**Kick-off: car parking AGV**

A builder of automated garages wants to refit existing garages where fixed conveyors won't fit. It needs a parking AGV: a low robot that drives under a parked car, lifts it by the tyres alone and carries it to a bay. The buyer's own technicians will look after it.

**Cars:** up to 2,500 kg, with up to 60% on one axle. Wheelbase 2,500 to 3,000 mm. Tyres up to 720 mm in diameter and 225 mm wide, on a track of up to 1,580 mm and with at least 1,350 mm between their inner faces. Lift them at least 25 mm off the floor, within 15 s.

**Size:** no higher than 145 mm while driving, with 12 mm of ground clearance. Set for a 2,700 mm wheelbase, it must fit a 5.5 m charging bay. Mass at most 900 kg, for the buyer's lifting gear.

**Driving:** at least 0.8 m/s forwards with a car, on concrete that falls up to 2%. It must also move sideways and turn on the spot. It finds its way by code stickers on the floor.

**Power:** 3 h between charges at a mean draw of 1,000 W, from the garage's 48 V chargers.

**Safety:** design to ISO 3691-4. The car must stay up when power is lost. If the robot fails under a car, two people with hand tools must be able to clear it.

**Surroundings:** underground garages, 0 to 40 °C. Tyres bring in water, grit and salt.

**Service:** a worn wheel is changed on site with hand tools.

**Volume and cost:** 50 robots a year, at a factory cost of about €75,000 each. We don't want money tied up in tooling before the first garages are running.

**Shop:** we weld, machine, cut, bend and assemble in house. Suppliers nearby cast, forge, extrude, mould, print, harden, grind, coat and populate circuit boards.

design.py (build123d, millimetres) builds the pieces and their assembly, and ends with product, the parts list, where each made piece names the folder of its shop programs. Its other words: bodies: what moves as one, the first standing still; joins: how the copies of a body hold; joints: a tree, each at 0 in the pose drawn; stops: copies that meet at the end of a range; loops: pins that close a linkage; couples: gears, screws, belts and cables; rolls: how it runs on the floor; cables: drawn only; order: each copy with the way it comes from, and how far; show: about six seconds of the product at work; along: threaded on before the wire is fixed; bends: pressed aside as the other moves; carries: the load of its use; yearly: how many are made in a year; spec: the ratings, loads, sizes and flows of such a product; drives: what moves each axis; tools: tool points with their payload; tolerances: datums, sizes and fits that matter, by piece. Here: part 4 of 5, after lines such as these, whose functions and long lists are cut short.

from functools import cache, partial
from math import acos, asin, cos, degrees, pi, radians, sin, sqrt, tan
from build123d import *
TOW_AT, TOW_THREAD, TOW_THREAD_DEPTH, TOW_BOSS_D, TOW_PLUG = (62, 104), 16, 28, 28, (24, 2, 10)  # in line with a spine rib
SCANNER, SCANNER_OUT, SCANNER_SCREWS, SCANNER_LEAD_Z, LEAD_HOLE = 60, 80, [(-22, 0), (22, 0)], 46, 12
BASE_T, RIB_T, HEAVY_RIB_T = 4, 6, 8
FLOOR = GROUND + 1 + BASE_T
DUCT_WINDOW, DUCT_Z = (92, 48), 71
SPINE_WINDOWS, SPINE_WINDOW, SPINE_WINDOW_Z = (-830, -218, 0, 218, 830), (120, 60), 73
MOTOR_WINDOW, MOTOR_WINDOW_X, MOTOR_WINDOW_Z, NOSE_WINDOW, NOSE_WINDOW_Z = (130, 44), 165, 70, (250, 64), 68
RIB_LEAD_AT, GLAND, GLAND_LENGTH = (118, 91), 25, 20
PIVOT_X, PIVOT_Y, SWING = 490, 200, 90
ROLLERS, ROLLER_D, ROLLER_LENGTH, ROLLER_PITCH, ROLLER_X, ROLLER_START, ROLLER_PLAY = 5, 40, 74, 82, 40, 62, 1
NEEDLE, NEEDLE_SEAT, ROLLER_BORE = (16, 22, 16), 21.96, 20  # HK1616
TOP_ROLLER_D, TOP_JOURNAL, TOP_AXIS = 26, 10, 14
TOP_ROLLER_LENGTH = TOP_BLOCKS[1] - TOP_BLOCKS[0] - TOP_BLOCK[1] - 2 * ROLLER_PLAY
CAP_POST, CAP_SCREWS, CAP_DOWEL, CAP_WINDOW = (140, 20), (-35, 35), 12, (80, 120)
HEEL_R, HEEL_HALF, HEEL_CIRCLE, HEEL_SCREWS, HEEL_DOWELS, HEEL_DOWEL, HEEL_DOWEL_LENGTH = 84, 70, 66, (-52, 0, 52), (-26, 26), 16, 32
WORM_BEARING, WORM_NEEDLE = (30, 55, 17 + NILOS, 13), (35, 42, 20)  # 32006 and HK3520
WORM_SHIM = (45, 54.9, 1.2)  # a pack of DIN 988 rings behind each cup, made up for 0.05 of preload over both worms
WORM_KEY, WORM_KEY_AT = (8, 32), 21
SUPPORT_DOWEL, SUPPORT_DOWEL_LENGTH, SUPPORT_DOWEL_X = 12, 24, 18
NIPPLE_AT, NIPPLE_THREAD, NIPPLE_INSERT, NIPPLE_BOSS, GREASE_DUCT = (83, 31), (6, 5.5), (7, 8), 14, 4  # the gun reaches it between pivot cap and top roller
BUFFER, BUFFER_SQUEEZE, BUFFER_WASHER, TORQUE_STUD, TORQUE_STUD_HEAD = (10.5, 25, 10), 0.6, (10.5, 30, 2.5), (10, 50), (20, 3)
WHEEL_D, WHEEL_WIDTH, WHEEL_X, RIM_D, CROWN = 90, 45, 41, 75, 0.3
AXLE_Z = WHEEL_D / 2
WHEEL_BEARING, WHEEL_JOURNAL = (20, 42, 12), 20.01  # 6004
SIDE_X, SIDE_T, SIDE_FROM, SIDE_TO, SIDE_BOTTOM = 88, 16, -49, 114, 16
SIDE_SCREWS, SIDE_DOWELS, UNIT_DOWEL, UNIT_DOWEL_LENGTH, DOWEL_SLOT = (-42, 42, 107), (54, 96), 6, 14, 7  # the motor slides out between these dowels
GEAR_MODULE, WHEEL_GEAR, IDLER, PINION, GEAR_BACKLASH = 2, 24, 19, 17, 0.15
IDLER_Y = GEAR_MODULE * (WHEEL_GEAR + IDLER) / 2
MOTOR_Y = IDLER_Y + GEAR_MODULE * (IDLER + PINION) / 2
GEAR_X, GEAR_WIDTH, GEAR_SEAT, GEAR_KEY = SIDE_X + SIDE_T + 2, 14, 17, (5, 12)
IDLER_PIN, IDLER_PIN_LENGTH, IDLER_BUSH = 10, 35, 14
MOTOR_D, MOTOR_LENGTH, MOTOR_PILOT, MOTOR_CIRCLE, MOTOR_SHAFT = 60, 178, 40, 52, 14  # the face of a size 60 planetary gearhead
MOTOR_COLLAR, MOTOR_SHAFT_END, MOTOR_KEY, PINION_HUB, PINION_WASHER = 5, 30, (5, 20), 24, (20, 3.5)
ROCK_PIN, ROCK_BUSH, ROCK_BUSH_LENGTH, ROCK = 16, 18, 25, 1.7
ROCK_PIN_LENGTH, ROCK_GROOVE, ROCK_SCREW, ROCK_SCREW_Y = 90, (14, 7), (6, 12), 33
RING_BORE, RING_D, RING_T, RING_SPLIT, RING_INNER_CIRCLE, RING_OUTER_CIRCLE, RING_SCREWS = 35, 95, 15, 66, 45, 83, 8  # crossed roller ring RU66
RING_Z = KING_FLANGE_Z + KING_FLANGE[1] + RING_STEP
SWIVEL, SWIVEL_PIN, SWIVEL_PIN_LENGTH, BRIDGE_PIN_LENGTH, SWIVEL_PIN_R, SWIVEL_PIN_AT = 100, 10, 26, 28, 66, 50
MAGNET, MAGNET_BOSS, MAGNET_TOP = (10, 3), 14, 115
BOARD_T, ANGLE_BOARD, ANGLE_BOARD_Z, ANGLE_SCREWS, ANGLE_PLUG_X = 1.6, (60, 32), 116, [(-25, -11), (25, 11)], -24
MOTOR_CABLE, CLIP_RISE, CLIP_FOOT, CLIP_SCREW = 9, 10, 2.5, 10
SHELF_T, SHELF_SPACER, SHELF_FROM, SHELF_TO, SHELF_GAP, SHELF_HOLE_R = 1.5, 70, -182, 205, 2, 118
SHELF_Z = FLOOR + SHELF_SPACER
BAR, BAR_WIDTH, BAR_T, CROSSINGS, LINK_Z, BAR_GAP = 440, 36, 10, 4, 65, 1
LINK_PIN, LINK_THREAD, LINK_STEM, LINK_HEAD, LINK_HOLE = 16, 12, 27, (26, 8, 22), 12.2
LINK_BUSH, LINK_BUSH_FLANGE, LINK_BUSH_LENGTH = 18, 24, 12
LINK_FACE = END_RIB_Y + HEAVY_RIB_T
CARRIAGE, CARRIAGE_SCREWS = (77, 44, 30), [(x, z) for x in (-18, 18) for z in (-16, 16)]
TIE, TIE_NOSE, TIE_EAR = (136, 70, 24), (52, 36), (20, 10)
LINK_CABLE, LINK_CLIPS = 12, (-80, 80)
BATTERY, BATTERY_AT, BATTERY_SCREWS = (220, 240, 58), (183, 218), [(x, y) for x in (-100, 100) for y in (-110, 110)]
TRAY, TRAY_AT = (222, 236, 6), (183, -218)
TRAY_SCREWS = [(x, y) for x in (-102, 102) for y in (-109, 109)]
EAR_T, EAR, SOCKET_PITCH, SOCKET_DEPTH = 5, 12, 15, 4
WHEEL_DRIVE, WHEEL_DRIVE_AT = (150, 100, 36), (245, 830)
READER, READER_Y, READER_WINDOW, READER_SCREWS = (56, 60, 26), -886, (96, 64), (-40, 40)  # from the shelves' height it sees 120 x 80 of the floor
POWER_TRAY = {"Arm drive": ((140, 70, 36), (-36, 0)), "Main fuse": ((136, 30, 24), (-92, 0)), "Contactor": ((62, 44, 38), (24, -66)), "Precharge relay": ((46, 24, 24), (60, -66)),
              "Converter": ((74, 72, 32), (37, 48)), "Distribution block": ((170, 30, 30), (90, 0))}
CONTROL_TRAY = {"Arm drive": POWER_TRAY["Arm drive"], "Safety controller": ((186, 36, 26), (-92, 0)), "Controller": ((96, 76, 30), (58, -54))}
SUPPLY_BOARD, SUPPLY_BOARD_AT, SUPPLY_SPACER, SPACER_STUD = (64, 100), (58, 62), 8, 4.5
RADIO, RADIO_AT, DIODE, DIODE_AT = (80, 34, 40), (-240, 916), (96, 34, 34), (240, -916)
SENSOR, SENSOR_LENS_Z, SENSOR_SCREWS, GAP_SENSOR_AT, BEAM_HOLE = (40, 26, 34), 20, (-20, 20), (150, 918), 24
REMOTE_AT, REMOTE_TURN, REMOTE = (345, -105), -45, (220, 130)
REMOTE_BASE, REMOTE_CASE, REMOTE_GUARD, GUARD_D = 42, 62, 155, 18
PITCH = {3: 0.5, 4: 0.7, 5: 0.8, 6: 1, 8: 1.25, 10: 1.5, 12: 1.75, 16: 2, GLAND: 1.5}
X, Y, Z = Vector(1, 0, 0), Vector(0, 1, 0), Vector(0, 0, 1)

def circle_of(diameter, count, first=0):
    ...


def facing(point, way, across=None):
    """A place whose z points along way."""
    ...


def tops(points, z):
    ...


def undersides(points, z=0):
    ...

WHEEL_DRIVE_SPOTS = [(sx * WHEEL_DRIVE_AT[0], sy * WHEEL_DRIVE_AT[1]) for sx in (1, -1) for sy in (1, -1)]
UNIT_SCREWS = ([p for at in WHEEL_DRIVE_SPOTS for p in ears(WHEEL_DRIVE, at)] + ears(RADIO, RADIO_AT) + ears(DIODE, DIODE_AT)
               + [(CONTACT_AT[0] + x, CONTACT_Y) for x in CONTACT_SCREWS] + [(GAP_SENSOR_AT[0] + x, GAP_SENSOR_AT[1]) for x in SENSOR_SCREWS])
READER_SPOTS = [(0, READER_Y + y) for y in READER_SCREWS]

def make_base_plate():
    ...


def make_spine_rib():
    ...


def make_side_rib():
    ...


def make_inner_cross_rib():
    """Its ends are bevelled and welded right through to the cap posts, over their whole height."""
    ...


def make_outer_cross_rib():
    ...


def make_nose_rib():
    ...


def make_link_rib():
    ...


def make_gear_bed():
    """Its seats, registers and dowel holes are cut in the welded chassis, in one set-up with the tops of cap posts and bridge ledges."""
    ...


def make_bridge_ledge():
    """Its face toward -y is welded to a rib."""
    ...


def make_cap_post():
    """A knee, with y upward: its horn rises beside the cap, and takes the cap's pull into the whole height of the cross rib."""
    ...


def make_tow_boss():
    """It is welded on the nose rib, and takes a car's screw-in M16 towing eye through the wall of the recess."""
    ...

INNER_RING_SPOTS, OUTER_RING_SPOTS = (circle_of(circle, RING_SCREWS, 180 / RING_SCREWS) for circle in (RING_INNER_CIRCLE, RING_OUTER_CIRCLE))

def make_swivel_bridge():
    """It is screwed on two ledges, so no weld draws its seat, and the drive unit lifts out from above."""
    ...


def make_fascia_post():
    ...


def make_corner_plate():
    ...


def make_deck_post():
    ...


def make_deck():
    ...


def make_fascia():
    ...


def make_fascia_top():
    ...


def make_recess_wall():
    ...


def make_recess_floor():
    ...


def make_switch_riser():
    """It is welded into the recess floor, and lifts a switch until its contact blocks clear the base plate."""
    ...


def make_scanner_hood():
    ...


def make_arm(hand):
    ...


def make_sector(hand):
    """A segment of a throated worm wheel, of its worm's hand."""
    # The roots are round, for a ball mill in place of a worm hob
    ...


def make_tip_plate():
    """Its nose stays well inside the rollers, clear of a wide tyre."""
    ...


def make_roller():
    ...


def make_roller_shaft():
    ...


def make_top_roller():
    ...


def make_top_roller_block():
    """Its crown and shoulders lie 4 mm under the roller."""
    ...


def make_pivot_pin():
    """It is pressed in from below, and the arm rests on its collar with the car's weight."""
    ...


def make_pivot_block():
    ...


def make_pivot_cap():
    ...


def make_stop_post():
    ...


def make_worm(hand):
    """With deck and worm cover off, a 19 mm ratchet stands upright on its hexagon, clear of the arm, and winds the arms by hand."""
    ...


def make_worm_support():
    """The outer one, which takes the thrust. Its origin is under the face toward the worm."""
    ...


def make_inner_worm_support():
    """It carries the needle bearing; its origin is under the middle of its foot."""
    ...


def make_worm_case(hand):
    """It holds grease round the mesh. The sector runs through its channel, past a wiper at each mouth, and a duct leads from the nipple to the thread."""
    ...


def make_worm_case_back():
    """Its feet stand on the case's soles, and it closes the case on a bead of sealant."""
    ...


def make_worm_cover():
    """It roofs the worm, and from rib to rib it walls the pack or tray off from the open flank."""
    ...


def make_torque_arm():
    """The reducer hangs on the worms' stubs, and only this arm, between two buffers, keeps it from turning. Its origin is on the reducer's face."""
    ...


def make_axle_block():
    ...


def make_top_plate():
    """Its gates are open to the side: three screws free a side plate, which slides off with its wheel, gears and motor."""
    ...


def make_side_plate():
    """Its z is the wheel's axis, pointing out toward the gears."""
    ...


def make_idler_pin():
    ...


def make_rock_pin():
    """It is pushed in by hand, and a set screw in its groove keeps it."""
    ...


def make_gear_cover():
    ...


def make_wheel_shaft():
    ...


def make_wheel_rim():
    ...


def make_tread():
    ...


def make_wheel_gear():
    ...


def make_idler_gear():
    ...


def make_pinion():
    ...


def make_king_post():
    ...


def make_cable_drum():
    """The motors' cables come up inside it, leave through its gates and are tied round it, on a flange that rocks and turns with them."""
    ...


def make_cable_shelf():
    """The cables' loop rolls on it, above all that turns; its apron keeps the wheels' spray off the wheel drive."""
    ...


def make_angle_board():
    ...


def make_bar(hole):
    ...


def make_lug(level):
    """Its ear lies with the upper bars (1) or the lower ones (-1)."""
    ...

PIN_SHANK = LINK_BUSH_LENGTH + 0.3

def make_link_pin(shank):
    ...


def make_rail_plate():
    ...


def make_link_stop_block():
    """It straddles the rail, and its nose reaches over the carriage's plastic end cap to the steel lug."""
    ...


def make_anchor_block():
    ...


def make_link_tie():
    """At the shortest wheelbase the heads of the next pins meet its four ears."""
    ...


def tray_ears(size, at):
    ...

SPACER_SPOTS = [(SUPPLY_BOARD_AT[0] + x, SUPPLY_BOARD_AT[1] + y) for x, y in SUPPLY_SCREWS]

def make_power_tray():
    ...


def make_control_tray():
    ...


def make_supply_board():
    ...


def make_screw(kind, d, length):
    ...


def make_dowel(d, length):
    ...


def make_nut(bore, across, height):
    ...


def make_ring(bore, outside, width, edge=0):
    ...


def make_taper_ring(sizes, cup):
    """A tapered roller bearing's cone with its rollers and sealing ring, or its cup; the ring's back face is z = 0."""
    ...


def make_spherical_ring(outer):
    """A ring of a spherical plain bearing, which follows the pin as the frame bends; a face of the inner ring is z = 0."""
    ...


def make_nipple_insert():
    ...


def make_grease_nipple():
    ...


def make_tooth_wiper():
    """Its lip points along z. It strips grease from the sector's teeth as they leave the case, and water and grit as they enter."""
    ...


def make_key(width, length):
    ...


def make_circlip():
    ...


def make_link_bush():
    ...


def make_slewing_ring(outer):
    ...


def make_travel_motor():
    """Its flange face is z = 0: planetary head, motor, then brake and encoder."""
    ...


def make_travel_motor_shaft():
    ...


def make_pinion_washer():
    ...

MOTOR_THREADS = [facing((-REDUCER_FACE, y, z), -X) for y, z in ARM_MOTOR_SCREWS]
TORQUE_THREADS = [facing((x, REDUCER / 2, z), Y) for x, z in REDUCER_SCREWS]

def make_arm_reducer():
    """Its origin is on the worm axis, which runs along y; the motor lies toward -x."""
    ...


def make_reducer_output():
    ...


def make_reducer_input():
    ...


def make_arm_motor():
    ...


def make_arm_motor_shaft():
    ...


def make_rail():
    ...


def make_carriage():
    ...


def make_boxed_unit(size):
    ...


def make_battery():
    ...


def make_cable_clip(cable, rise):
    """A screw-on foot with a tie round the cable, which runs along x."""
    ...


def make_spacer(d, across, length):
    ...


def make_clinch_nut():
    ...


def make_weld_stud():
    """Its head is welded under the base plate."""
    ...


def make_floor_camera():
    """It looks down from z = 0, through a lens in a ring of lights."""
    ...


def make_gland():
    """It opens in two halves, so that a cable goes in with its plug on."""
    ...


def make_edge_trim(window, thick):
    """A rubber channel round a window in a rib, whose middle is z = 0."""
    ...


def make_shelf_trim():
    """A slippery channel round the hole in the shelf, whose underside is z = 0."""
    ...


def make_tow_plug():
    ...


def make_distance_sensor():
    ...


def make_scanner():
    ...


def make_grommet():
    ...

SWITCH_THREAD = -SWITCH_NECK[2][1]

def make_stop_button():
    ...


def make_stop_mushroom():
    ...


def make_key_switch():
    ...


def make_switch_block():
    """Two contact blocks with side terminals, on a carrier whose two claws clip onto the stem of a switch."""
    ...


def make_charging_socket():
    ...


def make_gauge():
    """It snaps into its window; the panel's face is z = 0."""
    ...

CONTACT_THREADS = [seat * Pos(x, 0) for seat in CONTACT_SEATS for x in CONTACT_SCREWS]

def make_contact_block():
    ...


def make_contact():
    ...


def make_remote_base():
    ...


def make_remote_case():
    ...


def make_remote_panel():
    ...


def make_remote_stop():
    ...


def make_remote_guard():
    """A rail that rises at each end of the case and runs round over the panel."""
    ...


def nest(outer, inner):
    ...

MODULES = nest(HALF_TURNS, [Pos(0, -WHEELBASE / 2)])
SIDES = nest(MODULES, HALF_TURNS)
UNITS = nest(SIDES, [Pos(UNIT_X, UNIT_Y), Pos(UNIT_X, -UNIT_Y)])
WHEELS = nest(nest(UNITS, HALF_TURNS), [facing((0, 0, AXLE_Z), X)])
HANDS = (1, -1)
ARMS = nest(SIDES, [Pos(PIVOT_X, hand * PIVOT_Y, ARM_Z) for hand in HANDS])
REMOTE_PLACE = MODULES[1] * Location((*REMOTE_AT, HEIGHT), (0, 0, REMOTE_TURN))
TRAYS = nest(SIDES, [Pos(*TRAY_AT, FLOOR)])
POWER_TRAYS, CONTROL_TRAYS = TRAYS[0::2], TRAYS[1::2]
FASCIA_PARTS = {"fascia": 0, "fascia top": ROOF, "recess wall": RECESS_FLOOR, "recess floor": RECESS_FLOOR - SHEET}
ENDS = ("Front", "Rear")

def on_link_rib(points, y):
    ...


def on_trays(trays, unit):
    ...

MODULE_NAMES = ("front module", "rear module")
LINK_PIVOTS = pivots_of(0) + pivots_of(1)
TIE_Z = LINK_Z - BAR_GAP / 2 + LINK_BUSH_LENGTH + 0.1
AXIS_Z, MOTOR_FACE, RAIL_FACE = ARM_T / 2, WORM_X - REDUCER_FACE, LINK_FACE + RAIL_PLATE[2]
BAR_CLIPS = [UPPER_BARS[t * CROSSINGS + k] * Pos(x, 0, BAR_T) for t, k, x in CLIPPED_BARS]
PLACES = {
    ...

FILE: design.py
    "Link nut": [pivot[0] * facing((0, 0, -BAR_T), -Z) for pivot in LINK_PIVOTS],
    "Link tie": [Pos(0, 0, TIE_Z)],
    "Link cable clip": BAR_CLIPS,
    "Link clip screw": nest(BAR_CLIPS, [Pos(CLIP_SCREW, 0, CLIP_FOOT)]),
    "Link cable gland": on_link_rib([(RIB_LEAD_AT[0], RIB_LEAD_AT[1] - LINK_Z)], LINK_FACE),

    "Battery": nest(SIDES, [Pos(*BATTERY_AT, FLOOR)]),
    "Battery screw": nest(SIDES, nest([Pos(*BATTERY_AT)], tops(BATTERY_SCREWS, FLOOR + EAR_T))),
    "Power tray": POWER_TRAYS, "Control tray": CONTROL_TRAYS,
    "Tray screw": nest(TRAYS, tops(TRAY_SCREWS, TRAY[2])),
    "Arm drive": on_trays(TRAYS, POWER_TRAY["Arm drive"]),
    **{name: on_trays(POWER_TRAYS, unit) for name, unit in POWER_TRAY.items() if name != "Arm drive"},
    **{name: on_trays(CONTROL_TRAYS, unit) for name, unit in CONTROL_TRAY.items() if name != "Arm drive"},
    "Supply board": nest(CONTROL_TRAYS, [Pos(*SUPPLY_BOARD_AT, TRAY[2] + SUPPLY_SPACER)]),
    "Board spacer": nest(CONTROL_TRAYS, tops(SPACER_SPOTS, TRAY[2])),
    "Supply board screw": nest(CONTROL_TRAYS, tops(SPACER_SPOTS, TRAY[2] + SUPPLY_SPACER + BOARD_T)),
    "Wheel drive": nest(MODULES, tops(WHEEL_DRIVE_SPOTS, FLOOR)),
    "Floor camera": nest(MODULES, [Pos(0, READER_Y, SHELF_Z)]),
    "Camera spacer": nest(MODULES, tops(READER_SPOTS, FLOOR)),
    "Camera screw": nest(MODULES, tops(READER_SPOTS, SHELF_Z + EAR_T)),
    "Radio": nest(MODULES, [Pos(*RADIO_AT, FLOOR)]),
    "Charging diode": nest(MODULES, [Pos(*DIODE_AT, FLOOR)]),
    "Gap sensor": nest(MODULES, [Location((*GAP_SENSOR_AT, FLOOR), (0, 0, 90))]),
    "Tray unit screw": [tray * Pos(*p, TRAY[2] + EAR_T) for tray, units in zip(TRAYS, (POWER_TRAY, CONTROL_TRAY) * 2) for unit in units.values() for p in tray_ears(*unit)],
    "Floor unit screw": nest(MODULES, tops(UNIT_SCREWS, FLOOR + EAR_T)),
    "Remote base": [REMOTE_PLACE], "Remote guard": [REMOTE_PLACE],
    "Remote case": [REMOTE_PLACE * Pos(0, 0, REMOTE_BASE)], "Remote panel": [REMOTE_PLACE * Pos(0, 0, REMOTE_BASE + REMOTE_CASE)],
    "Remote stop button": [REMOTE_PLACE * facing((-REMOTE[0] / 2, 0, REMOTE_BASE + 26), -X)],
}

SCREWS = {
    "Deck screw, thread lock": ("ISO7380", 6, 12), "Fascia screw, thread lock": ("ISO7380", 5, 12), "Hood screw": ("ISO7380", 5, 16), "Scanner screw": ("ISO4762", 4, 10), "Socket screw": ("ISO4762", 3, 10),
    "Contact screw": ("ISO10642", 4, 12), "Worm case screw": ("ISO7380", 5, 16), "Rock pin screw": ("ISO4026", *ROCK_SCREW), "Bridge screw": ("ISO4762", 8, 25), "Pinion screw, thread lock": ("ISO10642", 5, 16),
    "Cable drum screw": ("ISO7380", 4, 10), "Shelf screw": ("ISO7380", 5, 10), "Camera screw": ("ISO4762", 5, 12),
    "Sector screw": ("ISO10642", 8, 30), "Tip screw": ("ISO10642", 6, 25), "Roller shaft screw": ("ISO10642", 6, 20), "Top block screw": ("ISO4762", 5, 12),
    "Pivot block screw": ("ISO4762", 8, 25), "Stop post screw": ("ISO4762", 8, 90), "Cap screw": ("ISO4762", 10, 30), "Support screw": ("DIN7984", 10, 25),
    "Worm cover screw, thread lock": ("ISO7380", 5, 8), "Arm motor screw": ("ISO4762", 6, 25), "Reducer screw": ("ISO4762", 8, 20), "Tyre sensor screw": ("ISO4762", 5, 16),
    "Top plate screw": ("ISO10642", 6, 20), "King post screw": ("ISO4762", 4, 16), "Slewing ring screw": ("ISO4762", 4, 16), "Angle board screw": ("ISO4762", 3, 6),
    "Wheel screw": ("ISO4762", 5, 16), "Travel motor screw": ("ISO10642", 5, 25), "Gear cover screw": ("ISO4762", 4, 25), "Motor clip screw": ("ISO7380", 4, 8), "Link clip screw": ("ISO7380", 4, 8),
    "Rail plate screw": ("ISO4762", 8, 25), "Rail screw": ("ISO4762", 5, 20), "Carriage screw": ("ISO4762", 5, 16), "Anchor block screw": ("ISO4762", 8, 25), "Anchor lug screw": ("ISO4762", 5, 20),
    "Stop block screw": ("ISO4762", 8, 50),
    "Battery screw": ("ISO4762", 5, 10), "Tray screw": ("ISO4762", 4, 10), "Tray unit screw": ("ISO4762", 5, 10), "Floor unit screw": ("ISO4762", 5, 10), "Supply board screw": ("ISO4762", 3, 6),
}
DOWELS = {"Sector dowel": (HEEL_DOWEL, HEEL_DOWEL_LENGTH), "Cap dowel": (CAP_DOWEL, 30), "Top plate dowel": (UNIT_DOWEL, UNIT_DOWEL_LENGTH),
          "Swivel stop pin": (SWIVEL_PIN, SWIVEL_PIN_LENGTH), "Bridge stop pin": (SWIVEL_PIN, BRIDGE_PIN_LENGTH), "Support dowel": (SUPPORT_DOWEL, SUPPORT_DOWEL_LENGTH)}


if __name__ == "__main__":
    assembly = Compound(children=[
        *[place * make_base_plate() for place in PLACES["Base plate"]],  # Base plate
        *[place * make_spine_rib() for place in PLACES["Spine rib"]],  # Spine rib
        *[place * make_inner_cross_rib() for place in PLACES["Inner cross rib"]],  # Inner cross rib
        *[place * make_outer_cross_rib() for place in PLACES["Outer cross rib"]],  # Outer cross rib
        *[place * make_side_rib() for place in PLACES["Side rib"]],  # Side rib
        *[place * make_nose_rib() for place in PLACES["Nose rib"]],  # Nose rib
        *[place * make_link_rib() for place in PLACES["Link rib"]],  # Link rib
        *[place * make_gear_bed() for place in PLACES["Gear bed"]],  # Gear bed
        *[place * make_bridge_ledge() for place in PLACES["Bridge ledge"]],  # Bridge ledge
        *[place * make_cap_post() for place in PLACES["Cap post"]],  # Cap post
        *[place * make_tow_boss() for place in PLACES["Tow boss"]],  # Tow boss
        *[place * make_tow_plug() for place in PLACES["Tow plug"]],  # Tow plug
        *[place * make_swivel_bridge() for place in PLACES["Swivel bridge"]],  # Swivel bridge
        *[place * make_fascia_post() for place in PLACES["Fascia post"]],  # Fascia post
        *[place * make_corner_plate() for place in PLACES["Corner plate"]],  # Corner plate
        *[place * make_deck_post() for place in PLACES["Deck post"]],  # Deck post
        *[place * make_edge_trim(SPINE_WINDOW, RIB_T) for place in PLACES["Spine window trim"]],  # Spine window trim
        *[place * make_edge_trim(DUCT_WINDOW, RIB_T) for place in PLACES["Duct trim"]],  # Duct trim
        *[place * make_edge_trim(DUCT_WINDOW, HEAVY_RIB_T) for place in PLACES["Inner duct trim"]],  # Inner duct trim
        *[place * make_edge_trim(MOTOR_WINDOW, HEAVY_RIB_T) for place in PLACES["Motor window trim"]],  # Motor window trim
        *[place * make_edge_trim(NOSE_WINDOW, RIB_T) for place in PLACES["Nose window trim"]],  # Nose window trim
        *[place * make_deck() for place in PLACES["Deck"]],  # Deck
        *[place * make_fascia() for place in PLACES["Front fascia"]],  # Front fascia
        *[place * make_fascia() for place in PLACES["Rear fascia"]],  # Rear fascia
        *[place * make_fascia_top() for place in PLACES["Front fascia top"]],  # Front fascia top
        *[place * make_fascia_top() for place in PLACES["Rear fascia top"]],  # Rear fascia top
        *[place * make_recess_wall() for place in PLACES["Front recess wall"]],  # Front recess wall
        *[place * make_recess_wall() for place in PLACES["Rear recess wall"]],  # Rear recess wall
        *[place * make_recess_floor() for place in PLACES["Front recess floor"]],  # Front recess floor
        *[place * make_recess_floor() for place in PLACES["Rear recess floor"]],  # Rear recess floor
        *[place * make_switch_riser() for place in PLACES["Front switch riser"]],  # Front switch riser
        *[place * make_switch_riser() for place in PLACES["Rear switch riser"]],  # Rear switch riser
        *[place * make_scanner_hood() for place in PLACES["Scanner hood"]],  # Scanner hood
        *[place * make_grommet() for place in PLACES["Grommet"]],  # Grommet
        *[place * make_scanner() for place in PLACES["Laser scanner"]],  # Laser scanner
        *[place * make_stop_button() for place in PLACES["Emergency stop button"]],  # Emergency stop button
        *[place * make_stop_mushroom() for place in PLACES["Emergency stop mushroom"]],  # Emergency stop mushroom
        *[place * make_key_switch() for place in PLACES["Key switch"]],  # Key switch
        *[place * make_switch_block() for place in PLACES["Stop contacts"]],  # Stop contacts
        *[place * make_switch_block() for place in PLACES["Key contacts"]],  # Key contacts
        *[place * make_nut(22, 27, 5) for place in PLACES["Panel nut"]],  # Panel nut
        *[place * make_charging_socket() for place in PLACES["Charging socket"]],  # Charging socket
        *[place * make_nut(3, 5.5, 4) for place in PLACES["Socket nut"]],  # Socket nut
        *[place * make_gauge() for place in PLACES["Battery gauge"]],  # Battery gauge
        *[place * make_contact_block() for place in PLACES["Contact block"]],  # Contact block
        *[place * make_contact() for place in PLACES["Charging contact"]],  # Charging contact
        *[place * make_arm(1) for place in PLACES["Right arm"]],  # Right arm
        *[place * make_arm(-1) for place in PLACES["Left arm"]],  # Left arm
        *[place * make_sector(1) for place in PLACES["Right sector"]],  # Right sector
        *[place * make_sector(-1) for place in PLACES["Left sector"]],  # Left sector
        *[place * make_pivot_pin() for place in PLACES["Pivot pin"]],  # Pivot pin
        *[place * make_spherical_ring(False) for place in PLACES["Pivot bearing inner"]],  # Pivot bearing inner
        *[place * make_spherical_ring(True) for place in PLACES["Pivot bearing outer"]],  # Pivot bearing outer
        *[place * make_roller() for place in PLACES["Roller"]],  # Roller
        *[place * make_ring(*NEEDLE, 0.4) for place in PLACES["Needle bearing"]],  # Needle bearing
        *[place * make_roller_shaft() for place in PLACES["Roller shaft"]],  # Roller shaft
        *[place * make_tip_plate() for place in PLACES["Tip plate"]],  # Tip plate
        *[place * make_top_roller() for place in PLACES["Top roller"]],  # Top roller
        *[place * make_top_roller_block() for place in PLACES["Top roller block"]],  # Top roller block
        *[place * make_ring(TOP_JOURNAL, TOP_JOURNAL + 2, 15, 0.3) for place in PLACES["Top roller bush"]],  # Top roller bush
        *[place * make_pivot_block() for place in PLACES["Pivot block"]],  # Pivot block
        *[place * make_stop_post() for place in PLACES["Stop post"]],  # Stop post
        *[place * make_pivot_cap() for place in PLACES["Pivot cap"]],  # Pivot cap
        *[place * make_worm(1) for place in PLACES["Right worm"]],  # Right worm
        *[place * make_worm(-1) for place in PLACES["Left worm"]],  # Left worm
        *[place * make_taper_ring(WORM_BEARING, False) for place in PLACES["Worm bearing cone"]],  # Worm bearing cone
        *[place * make_taper_ring(WORM_BEARING, True) for place in PLACES["Worm bearing cup"]],  # Worm bearing cup
        *[place * make_key(*WORM_KEY) for place in PLACES["Worm key"]],  # Worm key
        *[place * make_worm_support() for place in PLACES["Worm support"]],  # Worm support
        *[place * make_inner_worm_support() for place in PLACES["Inner worm support"]],  # Inner worm support
        *[place * make_ring(*WORM_NEEDLE, 0.4) for place in PLACES["Worm needle bearing"]],  # Worm needle bearing
        *[place * make_ring(*WORM_SHIM) for place in PLACES["Worm shim"]],  # Worm shim
        *[place * make_worm_case(1) for place in PLACES["Right worm case"]],  # Right worm case
        *[place * make_worm_case(-1) for place in PLACES["Left worm case"]],  # Left worm case
        *[place * make_worm_case_back() for place in PLACES["Worm case back"]],  # Worm case back
        *[place * make_nipple_insert() for place in PLACES["Nipple insert"]],  # Nipple insert
        *[place * make_grease_nipple() for place in PLACES["Grease nipple"]],  # Grease nipple
        *[place * make_tooth_wiper() for place in PLACES["Tooth wiper"]],  # Tooth wiper
        *[place * make_worm_cover() for place in PLACES["Worm cover"]],  # Worm cover
        *[place * make_arm_reducer() for place in PLACES["Arm reducer"]],  # Arm reducer
        *[place * make_reducer_output() for place in PLACES["Arm reducer output"]],  # Arm reducer output
        *[place * make_reducer_input() for place in PLACES["Arm reducer input"]],  # Arm reducer input
        *[place * make_arm_motor() for place in PLACES["Arm motor"]],  # Arm motor
        *[place * make_arm_motor_shaft() for place in PLACES["Arm motor shaft"]],  # Arm motor shaft
        *[place * make_torque_arm() for place in PLACES["Torque arm"]],  # Torque arm
        *[place * make_weld_stud() for place in PLACES["Torque stud"]],  # Torque stud
        *[place * make_ring(*BUFFER[:2], BUFFER[2] + BUFFER_SQUEEZE) for place in PLACES["Torque buffer"]],  # Torque buffer
        *[place * make_ring(*BUFFER_WASHER) for place in PLACES["Torque washer"]],  # Torque washer
        *[place * make_nut(TORQUE_STUD[0], 16, 11.4) for place in PLACES["Torque nut"]],  # Torque nut
        *[place * make_distance_sensor() for place in PLACES["Tyre sensor"]],  # Tyre sensor
        *[place * make_axle_block() for place in PLACES["Axle block"]],  # Axle block
        *[place * make_king_post() for place in PLACES["King post"]],  # King post
        *[place * make_top_plate() for place in PLACES["Top plate"]],  # Top plate
        *[place * make_rock_pin() for place in PLACES["Rock pin"]],  # Rock pin
        *[place * make_ring(ROCK_PIN, ROCK_BUSH, ROCK_BUSH_LENGTH, 0.3) for place in PLACES["Rock bush"]],  # Rock bush
        *[place * make_slewing_ring(False) for place in PLACES["Slewing ring inner"]],  # Slewing ring inner
        *[place * make_slewing_ring(True) for place in PLACES["Slewing ring outer"]],  # Slewing ring outer
        *[place * make_dowel(*MAGNET) for place in PLACES["Swivel magnet"]],  # Swivel magnet
        *[place * make_angle_board() for place in PLACES["Angle encoder board"]],  # Angle encoder board
        *[place * make_cable_clip(MOTOR_CABLE, CLIP_RISE) for place in PLACES["Motor cable clip"]],  # Motor cable clip
        *[place * make_clinch_nut() for place in PLACES["Motor clip nut"]],  # Motor clip nut
        *[place * make_cable_drum() for place in PLACES["Cable drum"]],  # Cable drum
        *[place * make_cable_shelf() for place in PLACES["Cable shelf"]],  # Cable shelf
        *[place * make_shelf_trim() for place in PLACES["Shelf trim"]],  # Shelf trim
        *[place * make_spacer(5, 8, SHELF_SPACER) for place in PLACES["Shelf spacer"]],  # Shelf spacer
        *[place * make_wheel_shaft() for place in PLACES["Wheel shaft"]],  # Wheel shaft
        *[place * make_wheel_rim() for place in PLACES["Wheel rim"]],  # Wheel rim
        *[place * make_tread() for place in PLACES["Wheel tread"]],  # Wheel tread
        *[place * make_ring(WHEEL_BEARING[0], 27, WHEEL_BEARING[2], 0.6) for place in PLACES["Wheel bearing inner"]],  # Wheel bearing inner
        *[place * make_ring(27.04, *WHEEL_BEARING[1:], 0.6) for place in PLACES["Wheel bearing outer"]],  # Wheel bearing outer
        *[place * make_wheel_gear() for place in PLACES["Wheel gear"]],  # Wheel gear
        *[place * make_key(*GEAR_KEY) for place in PLACES["Wheel key"]],  # Wheel key
        *[place * make_circlip() for place in PLACES["Wheel circlip"]],  # Wheel circlip
        *[place * make_side_plate() for place in PLACES["Side plate"]],  # Side plate
        *[place * make_idler_pin() for place in PLACES["Idler pin"]],  # Idler pin
        *[place * make_ring(IDLER_PIN, IDLER_BUSH, 16, 0.3) for place in PLACES["Idler bush"]],  # Idler bush
        *[place * make_idler_gear() for place in PLACES["Idler gear"]],  # Idler gear
        *[place * make_pinion() for place in PLACES["Pinion"]],  # Pinion
        *[place * make_pinion_washer() for place in PLACES["Pinion washer"]],  # Pinion washer
        *[place * make_travel_motor() for place in PLACES["Travel motor"]],  # Travel motor
        *[place * make_travel_motor_shaft() for place in PLACES["Travel motor shaft"]],  # Travel motor shaft
        *[place * make_gear_cover() for place in PLACES["Gear cover"]],  # Gear cover
        *[place * make_rail_plate() for place in PLACES["Rail plate"]],  # Rail plate
        *[place * make_link_stop_block() for place in PLACES["Link stop block"]],  # Link stop block
        *[place * make_rail() for place in PLACES["Rail"]],  # Rail
        *[place * make_carriage() for place in PLACES["Carriage"]],  # Carriage
        *[place * make_anchor_block() for place in PLACES["Anchor block"]],  # Anchor block
        *[place * make_lug(1) for place in PLACES["Upper lug"]],  # Upper lug
        *[place * make_lug(-1) for place in PLACES["Lower lug"]],  # Lower lug
        *[place * make_bar(LINK_BUSH) for place in PLACES["Upper bar"]],  # Upper bar
        *[place * make_bar(LINK_HOLE) for place in PLACES["Lower bar"]],  # Lower bar
        *[place * make_link_bush() for place in PLACES["Link bush"]],  # Link bush
        *[place * make_link_pin(PIN_SHANK) for place in PLACES["Link pin"]],  # Link pin
        *[place * make_link_pin(PIN_SHANK + TIE[2]) for place in PLACES["Tie pin"]],  # Tie pin
        *[place * make_nut(LINK_THREAD, 18, 14.4) for place in PLACES["Link nut"]],  # Link nut
        *[place * make_link_tie() for place in PLACES["Link tie"]],  # Link tie
        *[place * make_cable_clip(LINK_CABLE, RIB_LEAD_AT[1] - LINK_Z - BAR_GAP / 2 - BAR_T) for place in PLACES["Link cable clip"]],  # Link cable clip
        *[place * make_gland() for place in PLACES["Link cable gland"]],  # Link cable gland
        *[place * make_battery() for place in PLACES["Battery"]],  # Battery
        *[place * make_power_tray() for place in PLACES["Power tray"]],  # Power tray
        *[place * make_control_tray() for place in PLACES["Control tray"]],  # Control tray
        *[place * make_boxed_unit(POWER_TRAY["Arm drive"][0]) for place in PLACES["Arm drive"]],  # Arm drive
        *[place * make_boxed_unit(POWER_TRAY["Distribution block"][0]) for place in PLACES["Distribution block"]],  # Distribution block
        *[place * make_boxed_unit(POWER_TRAY["Contactor"][0]) for place in PLACES["Contactor"]],  # Contactor
        *[place * make_boxed_unit(POWER_TRAY["Precharge relay"][0]) for place in PLACES["Precharge relay"]],  # Precharge relay
        *[place * make_boxed_unit(POWER_TRAY["Main fuse"][0]) for place in PLACES["Main fuse"]],  # Main fuse
        *[place * make_boxed_unit(POWER_TRAY["Converter"][0]) for place in PLACES["Converter"]],  # Converter
        *[place * make_boxed_unit(CONTROL_TRAY["Controller"][0]) for place in PLACES["Controller"]],  # Controller
        *[place * make_boxed_unit(CONTROL_TRAY["Safety controller"][0]) for place in PLACES["Safety controller"]],  # Safety controller
        *[place * make_supply_board() for place in PLACES["Supply board"]],  # Supply board
        *[place * make_spacer(3, 5.5, SUPPLY_SPACER) for place in PLACES["Board spacer"]],  # Board spacer
        *[place * make_boxed_unit(WHEEL_DRIVE) for place in PLACES["Wheel drive"]],  # Wheel drive
        *[place * make_floor_camera() for place in PLACES["Floor camera"]],  # Floor camera
        *[place * make_spacer(5, 8, SHELF_SPACER) for place in PLACES["Camera spacer"]],  # Camera spacer
        *[place * make_boxed_unit(RADIO) for place in PLACES["Radio"]],  # Radio
        *[place * make_boxed_unit(DIODE) for place in PLACES["Charging diode"]],  # Charging diode
        *[place * make_distance_sensor() for place in PLACES["Gap sensor"]],  # Gap sensor
        *[place * make_remote_base() for place in PLACES["Remote base"]],  # Remote base
        *[place * make_remote_case() for place in PLACES["Remote case"]],  # Remote case
        *[place * make_remote_panel() for place in PLACES["Remote panel"]],  # Remote panel
        *[place * make_remote_guard() for place in PLACES["Remote guard"]],  # Remote guard
        *[place * make_remote_stop() for place in PLACES["Remote stop button"]],  # Remote stop button
        *[place * make_screw(*SCREWS["Deck screw, thread lock"]) for place in PLACES["Deck screw, thread lock"]],  # Deck screw, thread lock
        *[place * make_screw(*SCREWS["Fascia screw, thread lock"]) for place in PLACES["Fascia screw, thread lock"]],  # Fascia screw, thread lock
        *[place * make_screw(*SCREWS["Hood screw"]) for place in PLACES["Hood screw"]],  # Hood screw
        *[place * make_screw(*SCREWS["Scanner screw"]) for place in PLACES["Scanner screw"]],  # Scanner screw
        *[place * make_screw(*SCREWS["Socket screw"]) for place in PLACES["Socket screw"]],  # Socket screw
        *[place * make_screw(*SCREWS["Contact screw"]) for place in PLACES["Contact screw"]],  # Contact screw
        *[place * make_screw(*SCREWS["Sector screw"]) for place in PLACES["Sector screw"]],  # Sector screw
        *[place * make_screw(*SCREWS["Tip screw"]) for place in PLACES["Tip screw"]],  # Tip screw
        *[place * make_screw(*SCREWS["Roller shaft screw"]) for place in PLACES["Roller shaft screw"]],  # Roller shaft screw
        *[place * make_screw(*SCREWS["Top block screw"]) for place in PLACES["Top block screw"]],  # Top block screw
        *[place * make_screw(*SCREWS["Pivot block screw"]) for place in PLACES["Pivot block screw"]],  # Pivot block screw
        *[place * make_screw(*SCREWS["Stop post screw"]) for place in PLACES["Stop post screw"]],  # Stop post screw
        *[place * make_screw(*SCREWS["Cap screw"]) for place in PLACES["Cap screw"]],  # Cap screw
        *[place * make_screw(*SCREWS["Support screw"]) for place in PLACES["Support screw"]],  # Support screw

        *[place * make_screw(*SCREWS["Worm cover screw, thread lock"]) for place in PLACES["Worm cover screw, thread lock"]],  # Worm cover screw, thread lock
        *[place * make_screw(*SCREWS["Arm motor screw"]) for place in PLACES["Arm motor screw"]],  # Arm motor screw
        *[place * make_screw(*SCREWS["Reducer screw"]) for place in PLACES["Reducer screw"]],  # Reducer screw
        *[place * make_screw(*SCREWS["Tyre sensor screw"]) for place in PLACES["Tyre sensor screw"]],  # Tyre sensor screw
        *[place * make_screw(*SCREWS["Top plate screw"]) for place in PLACES["Top plate screw"]],  # Top plate screw
        *[place * make_screw(*SCREWS["King post screw"]) for place in PLACES["King post screw"]],  # King post screw
        *[place * make_screw(*SCREWS["Slewing ring screw"]) for place in PLACES["Slewing ring screw"]],  # Slewing ring screw
        *[place * make_screw(*SCREWS["Angle board screw"]) for place in PLACES["Angle board screw"]],  # Angle board screw
        *[place * make_screw(*SCREWS["Wheel screw"]) for place in PLACES["Wheel screw"]],  # Wheel screw
        *[place * make_screw(*SCREWS["Travel motor screw"]) for place in PLACES["Travel motor screw"]],  # Travel motor screw
        *[place * make_screw(*SCREWS["Gear cover screw"]) for place in PLACES["Gear cover screw"]],  # Gear cover screw
        *[place * make_screw(*SCREWS["Motor clip screw"]) for place in PLACES["Motor clip screw"]],  # Motor clip screw
        *[place * make_screw(*SCREWS["Link clip screw"]) for place in PLACES["Link clip screw"]],  # Link clip screw
        *[place * make_screw(*SCREWS["Rail plate screw"]) for place in PLACES["Rail plate screw"]],  # Rail plate screw
        *[place * make_screw(*SCREWS["Stop block screw"]) for place in PLACES["Stop block screw"]],  # Stop block screw
        *[place * make_screw(*SCREWS["Rail screw"]) for place in PLACES["Rail screw"]],  # Rail screw
        *[place * make_screw(*SCREWS["Carriage screw"]) for place in PLACES["Carriage screw"]],  # Carriage screw
        *[place * make_screw(*SCREWS["Anchor block screw"]) for place in PLACES["Anchor block screw"]],  # Anchor block screw
        *[place * make_screw(*SCREWS["Anchor lug screw"]) for place in PLACES["Anchor lug screw"]],  # Anchor lug screw
        *[place * make_screw(*SCREWS["Battery screw"]) for place in PLACES["Battery screw"]],  # Battery screw
        *[place * make_screw(*SCREWS["Tray screw"]) for place in PLACES["Tray screw"]],  # Tray screw
        *[place * make_screw(*SCREWS["Tray unit screw"]) for place in PLACES["Tray unit screw"]],  # Tray unit screw
        *[place * make_screw(*SCREWS["Floor unit screw"]) for place in PLACES["Floor unit screw"]],  # Floor unit screw
        *[place * make_screw(*SCREWS["Supply board screw"]) for place in PLACES["Supply board screw"]],  # Supply board screw
        *[place * make_screw(*SCREWS["Worm case screw"]) for place in PLACES["Worm case screw"]],  # Worm case screw
        *[place * make_screw(*SCREWS["Rock pin screw"]) for place in PLACES["Rock pin screw"]],  # Rock pin screw
        *[place * make_screw(*SCREWS["Bridge screw"]) for place in PLACES["Bridge screw"]],  # Bridge screw
        *[place * make_screw(*SCREWS["Pinion screw, thread lock"]) for place in PLACES["Pinion screw, thread lock"]],  # Pinion screw, thread lock
        *[place * make_screw(*SCREWS["Cable drum screw"]) for place in PLACES["Cable drum screw"]],  # Cable drum screw
        *[place * make_screw(*SCREWS["Shelf screw"]) for place in PLACES["Shelf screw"]],  # Shelf screw
        *[place * make_screw(*SCREWS["Camera screw"]) for place in PLACES["Camera screw"]],  # Camera screw
        *[place * make_dowel(*DOWELS["Sector dowel"]) for place in PLACES["Sector dowel"]],  # Sector dowel
        *[place * make_dowel(*DOWELS["Cap dowel"]) for place in PLACES["Cap dowel"]],  # Cap dowel
        *[place * make_dowel(*DOWELS["Support dowel"]) for place in PLACES["Support dowel"]],  # Support dowel
        *[place * make_dowel(*DOWELS["Top plate dowel"]) for place in PLACES["Top plate dowel"]],  # Top plate dowel
        *[place * make_dowel(*DOWELS["Swivel stop pin"]) for place in PLACES["Swivel stop pin"]],  # Swivel stop pin
        *[place * make_dowel(*DOWELS["Bridge stop pin"]) for place in PLACES["Bridge stop pin"]],  # Bridge stop pin
    ])


def copies(*names):
    return [f"{name}-{k + 1}" for name in names for k in range(len(PLACES[name]))]


def share(k, frames, *names):
    """The copies of these pieces that belong to frame k of frames."""
    return [copy for name in names for each in [len(PLACES[name]) // len(frames)] for copy in copies(name)[k * each:(k + 1) * each]]


def handed(k, piece):
    return f"{'Left' if k % 2 else 'Right'} {piece}-{k // 2 + 1}"


def place_of(copy):
    name, number = copy.rsplit("-", 1)
    return PLACES[name][int(number) - 1]


def in_module(m, *names):
    return [copy for copy in copies(*names) if (place_of(copy).position.Y > 0) == m]


def nearest(copy, *names):
    return min(copies(*names), key=lambda other: (place_of(other).position - place_of(copy).position).length)


def spot(place, *point):
    return [round(v, 4) + 0 for v in (place * Pos(*(point or (0, 0, 0)))).position]


def way(place, direction):
    return [round(v, 6) + 0 for v in (place * Pos(direction)).position - place.position]


def made(material, finish, *names):
    return {name: {"folder": name.lower().replace(" ", "_"), "material": material, "finish": finish} for name in names}


def bought(what, finish, grams, material="steel", **more):
    return {"bought": what, "finish": finish, "material": material, "grams": grams, **more}


def threads(d, places, depth, male=False, pitch=None):
    return [{"male": male, "d": d, "pitch": pitch or PITCH[d], "from": spot(p), "to": spot(p, 0, 0, -depth)} for p in places]


BLUE, BLACK, ZINC = "#1f2c63 paint", "#17181a paint", "zinc steel"
TRAVEL_MOTOR = "brushless servo gear motor 48 V 200 W 3000 rpm, planetary gearbox 10:1, with safety encoder and 1.3 N m brake"
ARM_MOTOR = "servo motor 48 V 750 W 3000 rpm 2.4 N m, 80 flange, with absolute safety encoder and 3.2 N m brake"
ARM_REDUCER = "right-angle planetary reducer 50:1, size 80, 260 N m peak, shaft-mounted, keyed hollow shaft 25"
SLEWING_RING = "sealed crossed roller bearing RU66, 35 x 95 x 15, both rings tapped"
WORM_TAPER = "tapered roller bearing 32006, 30 x 55 x 17, with Nilos sealing ring"  # the ring is drawn in one with its cone
SPHERICAL_BEARING = "sealed spherical plain bearing GE35-UK-2RS, 35 x 55 x 25, hard chrome on PTFE fabric"
PROFILE_RAIL = "profile rail size 20, 220 long, with carriage"
STOP_BUTTON = "emergency stop button, 22 mm, two channels, 24 V"
CONTACTS = "charging contact block, two poles, 60 V 35 A"
RADIO_REMOTE = "safety radio remote control with two joysticks, two-channel stop button and its own cell"
TRIMS = ("Spine window trim", "Duct trim", "Inner duct trim", "Motor window trim", "Nose window trim")

PIECES = {
    **made("structural steel S355", BLACK, "Base plate", "Spine rib", "Inner cross rib", "Outer cross rib", "Side rib", "Nose rib", "Link rib", "Gear bed", "Bridge ledge", "Cap post", "Swivel bridge",
           "Fascia post", "Corner plate", "Deck post", "Tow boss"),
    **made("steel DC01", BLUE, "Deck"),
    **made("structural steel S355", BLUE, "Scanner hood"),
    **{f"{end} {part}": made("steel DC01", paint, part)[part] for end, paint in zip(ENDS, (BLACK, BLUE)) for part in FASCIA_PARTS},
    **{f"{end} switch riser": made("structural steel S355", paint, "switch riser")["switch riser"] for end, paint in zip(ENDS, (BLACK, BLUE))},
    **made("alloy steel 42CrMo4", ZINC, "Right arm", "Left arm", "Tip plate", "Stop post", "Top roller", "Link pin", "Tie pin"),  # the stock is bought quenched and tempered
    **made("alloy steel 42CrMo4", "steel", "Pivot pin"),
    **made("phosphor bronze", "bronze", "Right sector", "Left sector"),
    **made("steel C45", ZINC, "Roller", "Top roller block", "Pivot block", "Pivot cap"),
    **made("steel C45", "blackened steel", "Worm support", "Inner worm support", "Wheel shaft"),
    **made("steel C45", "dark grey paint", "Wheel rim"),
    **made("stainless steel 303", "stainless steel", "King post"),  # not magnetic, for the magnet that it carries
    **made("hardened shaft steel", "steel", "Roller shaft", "Rock pin"),
    **made("case-hardening steel 16MnCr5", "steel", "Right worm", "Left worm", "Wheel gear", "Idler gear", "Pinion", "Idler pin"),
    **made("aluminium 6061-T6", "aluminium", "Axle block", "Side plate", "Gear cover", "Rail plate", "Link stop block", "Power tray", "Control tray"),
    **made("aluminium 5052-H32", "aluminium", "Worm cover", "Cable shelf"),
    **made("PA12", "#c4c6c4 plastic", "Cable drum"),
    **made("PA12", "black plastic", "Right worm case", "Left worm case", "Worm case back"),
    **made("aluminium 6061-T6", "black anodised aluminium", "Anchor block"),
    **made("structural steel S355", ZINC, "Top plate", "Upper bar", "Lower bar", "Upper lug", "Lower lug"),
    **made("mild steel S235", ZINC, "Torque arm"),
    **made("polyurethane rubber", "#c8641e plastic", "Wheel tread"),  # cast on the rim in plain tube, then turned to size
    **made("acetal (POM)", "black plastic", "Link tie"),
    **made("FR4", "green plastic", "Angle encoder board", "Supply board"),
    # Cap screws are class 12.9 and the others 10.9, all zinc-flake coated. Thread lock goes on all but those that touch plastic.
    **{name: {"bought": f"{kind} M{d}x{length}", "finish": ZINC} for name, (kind, d, length) in SCREWS.items()},
    "Support screw": bought("low-head cap screw DIN 7984 M10 x 25", ZINC, 21, threads=threads(10, [Location()], 25, True)),  # the worm case passes over its head
    # Pins, keys and bushes come with their standard's oversize for a press fit, and are drawn at nominal size
    **{name: bought(f"hardened dowel pin ISO 8734, {d} m6 x {length}", "steel", round(0.00616 * d**2 * length)) for name, (d, length) in DOWELS.items()},
    "Link nut": {"bought": f"ISO10511 M{LINK_THREAD}"}, "Socket nut": {"bought": "ISO10511 M3"}, "Torque nut": {"bought": f"ISO10511 M{TORQUE_STUD[0]}"}, "Motor clip nut": {"bought": "CLINCH M4"},
    "Wheel bearing inner": {"bought": "BEARING 6004"}, "Wheel bearing outer": {"bought": "BEARING 6004"},
    "Swivel magnet": {"bought": "MAGNET 10x3"},  # magnetised across its diameter
    "Pivot bearing inner": bought(SPHERICAL_BEARING, "steel", 120), "Pivot bearing outer": bought(SPHERICAL_BEARING, "steel", 110),
    "Worm bearing cone": bought(WORM_TAPER, "steel", 115), "Worm bearing cup": bought(WORM_TAPER, "steel", 60),
    "Worm shim": bought("pack of shim rings DIN 988, 45 x 55, 1.2 thick", "steel", 7),
    "Worm needle bearing": bought("sealed needle bearing HK3520, 35 x 42 x 20", "steel", 41),
    "Grease nipple": bought("grease nipple DIN 71412 A, M6 x 1", ZINC, 3, threads=threads(NIPPLE_THREAD[0], [Location()], NIPPLE_THREAD[1], True)),
    "Nipple insert": {"bought": f"INSERT M{NIPPLE_THREAD[0]}x{NIPPLE_INSERT[1]}"},
    "Tooth wiper": bought("NBR wiper lip, T profile 5 x 15, cut to length", "black rubber", 1, "rubber NBR"),
    "Torque stud": bought("weld screw DIN 34817 M10 x 50", "steel", 33, threads=threads(TORQUE_STUD[0], [Pos(0, 0, TORQUE_STUD[1])], 25, True)),
    "Torque buffer": bought("polyurethane buffer 90 Shore A, 25 x 10.5, 10.6 long", "#b5482a plastic", 5, "rubber"),
    "Torque washer": bought("large washer ISO 7093, 10.5 x 30 x 2.5", ZINC, 12), "Pinion washer": bought("countersunk shaft end washer 5.5 x 20 x 3.5", "blackened steel", 7),
    "Needle bearing": bought("sealed needle bearing HK1616, 16 x 22 x 16", "steel", 16),
    "Top roller bush": bought("wrapped bronze PTFE bush 10 x 12 x 15", "bronze", 4, "bronze"),
    "Rock bush": bought("wrapped bronze PTFE bush 16 x 18 x 25", "bronze", 10, "bronze"),
    "Idler bush": bought("sintered bronze bush 10 x 14 x 16", "bronze", 8, "bronze"),
    "Link bush": bought("flanged wrapped bronze PTFE bush 16 x 18 x 12, flange 24 x 1", "bronze", 6, "bronze"),
    "Worm key": bought("parallel key DIN 6885 A 8 x 7 x 32", "steel", 13), "Wheel key": bought("parallel key DIN 6885 A 5 x 5 x 12", "steel", 2),
    "Wheel circlip": bought("circlip DIN 471 17 x 1", "blackened steel", 1, "spring steel", flexible=True),
    "Slewing ring inner": bought(SLEWING_RING, "steel", 260, threads=threads(4, undersides(INNER_RING_SPOTS), RING_T)),
    "Slewing ring outer": bought(SLEWING_RING, "steel", 360, threads=threads(4, tops(OUTER_RING_SPOTS, RING_T), RING_T)),
    "Travel motor": bought(TRAVEL_MOTOR, "#8d9094 paint", 2250, "aluminium", threads=threads(5, tops(circle_of(MOTOR_CIRCLE, 4, 45), 0), 11)),
    "Travel motor shaft": bought(TRAVEL_MOTOR, "steel", 100, threads=threads(5, [Pos(0, 0, MOTOR_SHAFT_END)], 12.5)),
    "Arm motor": bought(ARM_MOTOR, BLACK, 3000, "aluminium"), "Arm motor shaft": bought(ARM_MOTOR, "steel", 370),
    "Arm reducer": bought(ARM_REDUCER, "aluminium", 3200, "aluminium", threads=threads(6, MOTOR_THREADS, 16) + threads(8, TORQUE_THREADS, 16)),
    "Arm reducer output": bought(ARM_REDUCER, "steel", 420), "Arm reducer input": bought(ARM_REDUCER, "steel", 280),
    "Rail": bought(PROFILE_RAIL, "steel", 490), "Carriage": bought(PROFILE_RAIL, "steel", 300, threads=threads(5, tops(CARRIAGE_SCREWS, CARRIAGE[2]), 6)),
    "Laser scanner": bought("2D safety laser scanner 24 V 8 W, 270 degrees, two switching outputs, 16 field sets chosen by four pairs of inputs", "black plastic", 370, "PC", threads=threads(4, undersides(SCANNER_SCREWS), 8)),
    "Grommet": bought("rubber cable bush 12 x 7 x 17", "black rubber", 2, "rubber"),
    **{name: bought("rubber edge trim for 6 to 8 mm plate, cut to length", "black rubber", 12, "rubber") for name in TRIMS},
    "Shelf trim": bought("polyethylene grommet strip for 1.5 mm sheet, cut to length", "#e8e8e0 plastic", 6, "HDPE", flexible=True),
    "Tow plug": bought("threaded blanking plug M16", "black plastic", 3, "PA6", threads=threads(TOW_THREAD, [Location()], TOW_PLUG[2], True)),
    "Link cable gland": bought("split cable gland M25 x 1.5, for a 12 mm cable", "black plastic", 18, "PA6", threads=threads(GLAND, [Location()], HEAVY_RIB_T, True)),
    "Emergency stop button": bought(STOP_BUTTON, "black plastic", 40, "PA6", threads=threads(22, [Location()], SWITCH_THREAD, True, 1)),
    "Emergency stop mushroom": bought(STOP_BUTTON, "#c8161d plastic", 40, "PA6"),
    "Key switch": bought("key switch, 22 mm, off, on and tow, with two keys", "chrome", 70, "zinc", threads=threads(22, [Location()], SWITCH_THREAD, True, 1)),
    "Stop contacts": bought("clip-on carrier with two positive-opening NC contact blocks, 60 V 1 A", "#55595f plastic", 30, "PA6"),
    "Key contacts": bought("clip-on carrier with two double NO contact blocks, 60 V 1 A", "#55595f plastic", 30, "PA6"),
    "Panel nut": bought("panel nut M22 x 1", "black plastic", 4, "PA6", threads=threads(22, [Pos(0, 0, 5)], 5, False, 1)),
    "Charging socket": bought("charging socket, two poles, 60 V 50 A, panel mount", "#c8323a plastic", 50, "PC"),
    "Battery gauge": bought("battery gauge 48 V, snap-in", "#aab4b8 plastic", 35, "ABS"),
    "Contact block": bought(CONTACTS, "#2f8f62 plastic", 320, "PA6", threads=threads(4, CONTACT_THREADS, 10)), "Charging contact": bought(CONTACTS, "#d9b8a0 paint", 70, "copper"),
    **{name: bought("laser distance sensor 24 V 1 W", "black plastic", 60, "ABS") for name in ("Tyre sensor", "Gap sensor")},
    "Battery": bought("lithium battery pack 48 V 22 Ah with protection board, thermistor and 60 A terminal fuse", "#2d5fa8 plastic", 6500, "aluminium"),
    "Arm drive": bought("servo drive 48 V 25 A, 60 A peak, CANopen Safety, safe torque off, safe position, with brake output", "#3a3d42 paint", 450, "aluminium"),
    "Wheel drive": bought("twin servo drive 48 V 2 x 8 A, 2 x 20 A peak, CANopen Safety, safe torque off, safe speed, with safe brake outputs", "#3a3d42 paint", 520, "aluminium"),
    "Distribution block": bought("two-pole distribution block 60 V 125 A, with a fuse in each branch", "#d8d8d0 plastic", 160, "PA6"),
    "Contactor": bought("DC contactor 48 V 150 A, 24 V coil with suppressor, mirror contact", "black plastic", 350, "PA6"),
    "Precharge relay": bought("precharge relay 60 V, normally open, 24 V coil, with 10 ohm pulse resistor", "aluminium", 70, "aluminium"),
    "Main fuse": bought("fuse box 58 V with 80 A main fuse and five branch fuses", "#b3261e plastic", 160, "PA6"),
    "Charging diode": bought("ideal diode module 60 V with two separate 50 A inputs", "aluminium", 180, "aluminium"),
    "Converter": bought("DC/DC converter 48 V to 24 V 240 W, with enable input", "aluminium", 300, "aluminium"),
    "Controller": bought("vehicle controller 24 V 8 W, CAN and Ethernet", "#55595f paint", 420, "aluminium"),
    "Safety controller": bought("programmable safety controller 24 V 6 W, six two-channel inputs, sixteen outputs, CANopen Safety", "#e6c21c plastic", 300, "PA6"),
    "Floor camera": bought("floor code camera 24 V 6 W with ring light, reading distance 100 +-30", "#3a3d42 paint", 200, "aluminium"),
    "Radio": bought("safety radio receiver with two stop outputs, and WLAN client, 24 V 4 W", "#d8d8d0 plastic", 150, "ABS"),
    "Motor cable clip": bought("screw-on cable tie saddle with tie, for a 9 mm cable", "black plastic", 1, "PA6"), "Link cable clip": bought("screw-on cable tie saddle with tie, for a 12 mm cable", "black plastic", 2, "PA6"),
    **{name: bought(f"hexagon spacer M{d} x {length}, male and female", metal, grams, metal, threads=threads(d, [Location()], SPACER_STUD, True) + threads(d, [Pos(0, 0, length)], 2 * d))
       for name, d, length, metal, grams in (("Board spacer", 3, SUPPLY_SPACER, "brass", 2), ("Shelf spacer", 5, SHELF_SPACER, "steel", 29), ("Camera spacer", 5, SHELF_SPACER, "steel", 29))},
    "Remote base": bought(RADIO_REMOTE, "black plastic", 550, "PA6"), "Remote case": bought(RADIO_REMOTE, "#f0902c plastic", 550, "PA6"),
    "Remote panel": bought(RADIO_REMOTE, "#c9ccd0 plastic", 200, "PA6"), "Remote guard": bought(RADIO_REMOTE, "black plastic", 200, "PA6"),
    "Remote stop button": bought(RADIO_REMOTE, "#c8161d plastic", 15, "PA6"),
}

BODIES = {name: [] for name in MODULE_NAMES}
JOINTS, JOINS, STOPS, LOOPS, COUPLES, DRIVES, BENDS = [], [], [], [], [], [], []


def hinge(name, on, place, axis=Z, moves=None, **more):
    JOINTS.append({"name": name, "type": "hinge", "on": on, "moves": moves or name, "at": spot(place), "axis": way(place, axis), **more})


def join(how, firsts, seconds):
    """Joins the copies in turn; the shorter list is spread evenly over the longer."""
    count = max(len(firsts), len(seconds))
    JOINS.extend([firsts[k * len(firsts) // count], seconds[k * len(seconds) // count], how] for k in range(count))


for m, end in enumerate(ENDS):
    join("weld", in_module(m, "Spine rib", "Inner cross rib", "Outer cross rib", "Side rib", "Nose rib", "Link rib", "Gear bed", "Torque stud", "Fascia post", "Corner plate", "Deck post"), in_module(m, "Base plate"))
    fascia = copies(*[f"{end} {part}" for part in FASCIA_PARTS])
    join("weld", fascia[1:], fascia[:-1])
    join("weld", copies(f"{end} switch riser"), fascia[-1:])
    join("snap", in_module(m, "Battery gauge"), fascia[:1])
for name in ("Nose rib", "Link rib"):
    join("weld", copies(name), copies("Spine rib"))
join("weld", copies("Bridge ledge")[0::2], copies("Side rib"))
join("weld", copies("Bridge ledge")[1::2], copies("Spine rib"))
join("weld", copies("Cap post"), copies("Gear bed"))
join("weld", copies("Tow boss"), copies("Nose rib"))
for post in copies("Deck post"):
    join("weld", [post], [nearest(post, "Side rib")])
for k in range(len(SIDES)):
    ribs, twins = (share(side, SIDES, "Inner cross rib", "Outer cross rib") for side in (k, k ^ 1))
    join("weld", ribs + twins, share(k, SIDES, "Spine rib"))
    join("weld", ribs + twins, share(k, SIDES, "Gear bed"))
    join("weld", [twins[0], ribs[0]], share(k, SIDES, "Cap post"))
    join("weld", [twins[1], ribs[1]], share(k, SIDES, "Side rib"))
    join("weld", share(k // 2, MODULES, "Link rib", "Nose rib")[::-1 if k % 2 else 1], share(k, SIDES, "Side rib"))
join("rests", copies("Remote base"), ["Deck-2"])
join("press", copies("Grommet"), copies("Scanner hood"))
join("overmould", copies("Wheel tread"), copies("Wheel rim"))
join("glue", copies("Swivel magnet"), copies("King post"))
join("snap", copies(TRIMS[0]), copies("Spine rib"))
for first, second in (("Shelf trim", "Cable shelf"), ("Stop contacts", "Emergency stop button"), ("Key contacts", "Key switch")):
    join("snap", copies(first), copies(second))
for trim in copies(*TRIMS[1:]):
    join("snap", [trim], [nearest(trim, "Inner cross rib", "Outer cross rib", "Nose rib")])
for first, second in (("Needle bearing", "Roller"), ("Top roller bush", "Top roller block"), ("Pivot bearing inner", "Pivot pin"), ("Worm needle bearing", "Inner worm support"), ("Cap dowel", "Cap post"),
                      ("Wheel bearing inner", "Wheel shaft"), ("Support dowel", "Gear bed"), ("Wheel key", "Wheel shaft"), ("Idler bush", "Idler gear"), ("Idler pin", "Side plate"),
                      ("Motor clip nut", "Cable shelf"), ("Rock bush", "King post"), ("Swivel stop pin", "Top plate"), ("Bridge stop pin", "Swivel bridge"), ("Top plate dowel", "Top plate")):
    join("press", copies(first), copies(second))

for u, unit in enumerate(UNITS):
    swivel, rocker = f"swivel {u + 1}", f"rocker {u + 1}"
    BODIES[swivel] = share(u, UNITS, "King post", "Rock bush", "Slewing ring inner", "King post screw", "Swivel magnet")
    BODIES[rocker] = share(u, UNITS, "Axle block", "Top plate", "Top plate screw", "Top plate dowel", "Rock pin", "Rock pin screw", "Side plate", "Wheel bearing outer", "Idler pin",
                           "Travel motor", "Travel motor screw", "Gear cover", "Gear cover screw", "Cable drum", "Cable drum screw", "Swivel stop pin")
    hinge(swivel, MODULE_NAMES[u // 4], unit * Pos(0, 0, RING_Z + RING_T / 2), range=[-SWIVEL, SWIVEL])  # no motor of its own: its two wheels steer it
    hinge(rocker, swivel, unit * Pos(0, 0, AXLE_Z), Y, range=[-ROCK, ROCK], holds_by="load")  # it follows an uneven floor, until the top plate meets the king post's flange
    for end, pin in zip((-1, 1), share(u, UNITS, "Bridge stop pin")):
        STOPS.append({"joint": swivel, "at": end * SWIVEL, "between": share(u, UNITS, "Swivel stop pin") + [pin]})

# 0.64 N m rated and 1.9 peak at 3,000 rpm, through 10:1 and 24:17, 91% efficient
for w, wheel in enumerate(WHEELS):
    name, idler, pinion, rocker = f"wheel {w + 1}", f"idler {w + 1}", f"pinion {w + 1}", f"rocker {w // 2 + 1}"
    BODIES[name] = share(w, WHEELS, "Wheel shaft", "Wheel rim", "Wheel tread", "Wheel screw", "Wheel bearing inner", "Wheel gear", "Wheel key", "Wheel circlip")
    BODIES[idler] = share(w, WHEELS, "Idler gear", "Idler bush")
    BODIES[pinion] = share(w, WHEELS, "Travel motor shaft", "Pinion", "Pinion washer", "Pinion screw, thread lock")
    hinge(name, rocker, wheel * Pos(0, 0, WHEEL_X + WHEEL_WIDTH / 2))
    hinge(idler, rocker, wheel * Pos(IDLER_Y, 0, GEAR_X + GEAR_WIDTH / 2))
    hinge(pinion, rocker, wheel * Pos(MOTOR_Y, 0, SIDE_X))
    COUPLES.append({"follows": idler, "drive": name, "ratio": -WHEEL_GEAR / IDLER, "between": share(w, WHEELS, "Idler gear", "Wheel gear")})
    COUPLES.append({"follows": pinion, "drive": idler, "ratio": -IDLER / PINION, "between": share(w, WHEELS, "Pinion", "Idler gear")})
    DRIVES.append({"joint": name, "by": share(w, WHEELS, "Travel motor", "Travel motor shaft"), "rated": 8.2, "peak": 24, "speed": 1275, "brake": True})

for a, (arm, hand) in enumerate(zip(ARMS, HANDS * len(SIDES))):
    name = f"arm {a + 1}"
    BODIES[name] = [handed(a, "arm"), handed(a, "sector")] + share(a, ARMS, "Sector screw", "Sector dowel", "Pivot pin", "Pivot bearing inner", "Roller shaft", "Tip plate", "Tip screw",
                                                                   "Roller shaft screw", "Top roller block", "Top roller bush", "Top block screw")
    hinge(name, MODULE_NAMES[a // 4], arm * Pos(0, 0, AXIS_Z), -hand * Z, range=[0, SWING])  # its drive halts it; the stop post stands just beyond each end
    join("press", share(a, ARMS, "Pivot pin"), [handed(a, "arm")])
    join("press", share(a, ARMS, "Sector dowel"), [handed(a, "sector")])
    join("press", share(a, ARMS, "Worm bearing cone", "Worm key"), [handed(a, "worm")])
    join("press", share(a, ARMS, "Nipple insert"), [handed(a, "worm case")])
    join("glue", share(a, ARMS, "Tooth wiper"), [handed(a, "worm case")])
    BENDS += [[wiper, handed(a, "sector")] for wiper in share(a, ARMS, "Tooth wiper")]
    for k, roller in enumerate(share(a, ARMS, "Roller")):
        BODIES[f"{name} roller {k + 1}"] = [roller] + share(a * ROLLERS + k, PLACES["Roller"], "Needle bearing")
        hinge(f"{name} roller {k + 1}", name, place_of(roller) * Pos(0, 0, ROLLER_LENGTH / 2))
    BODIES[f"{name} top roller"] = share(a, ARMS, "Top roller")
    hinge(f"{name} top roller", name, PLACES["Top roller"][a] * Pos(0, 0, TOP_ROLLER_LENGTH / 2))
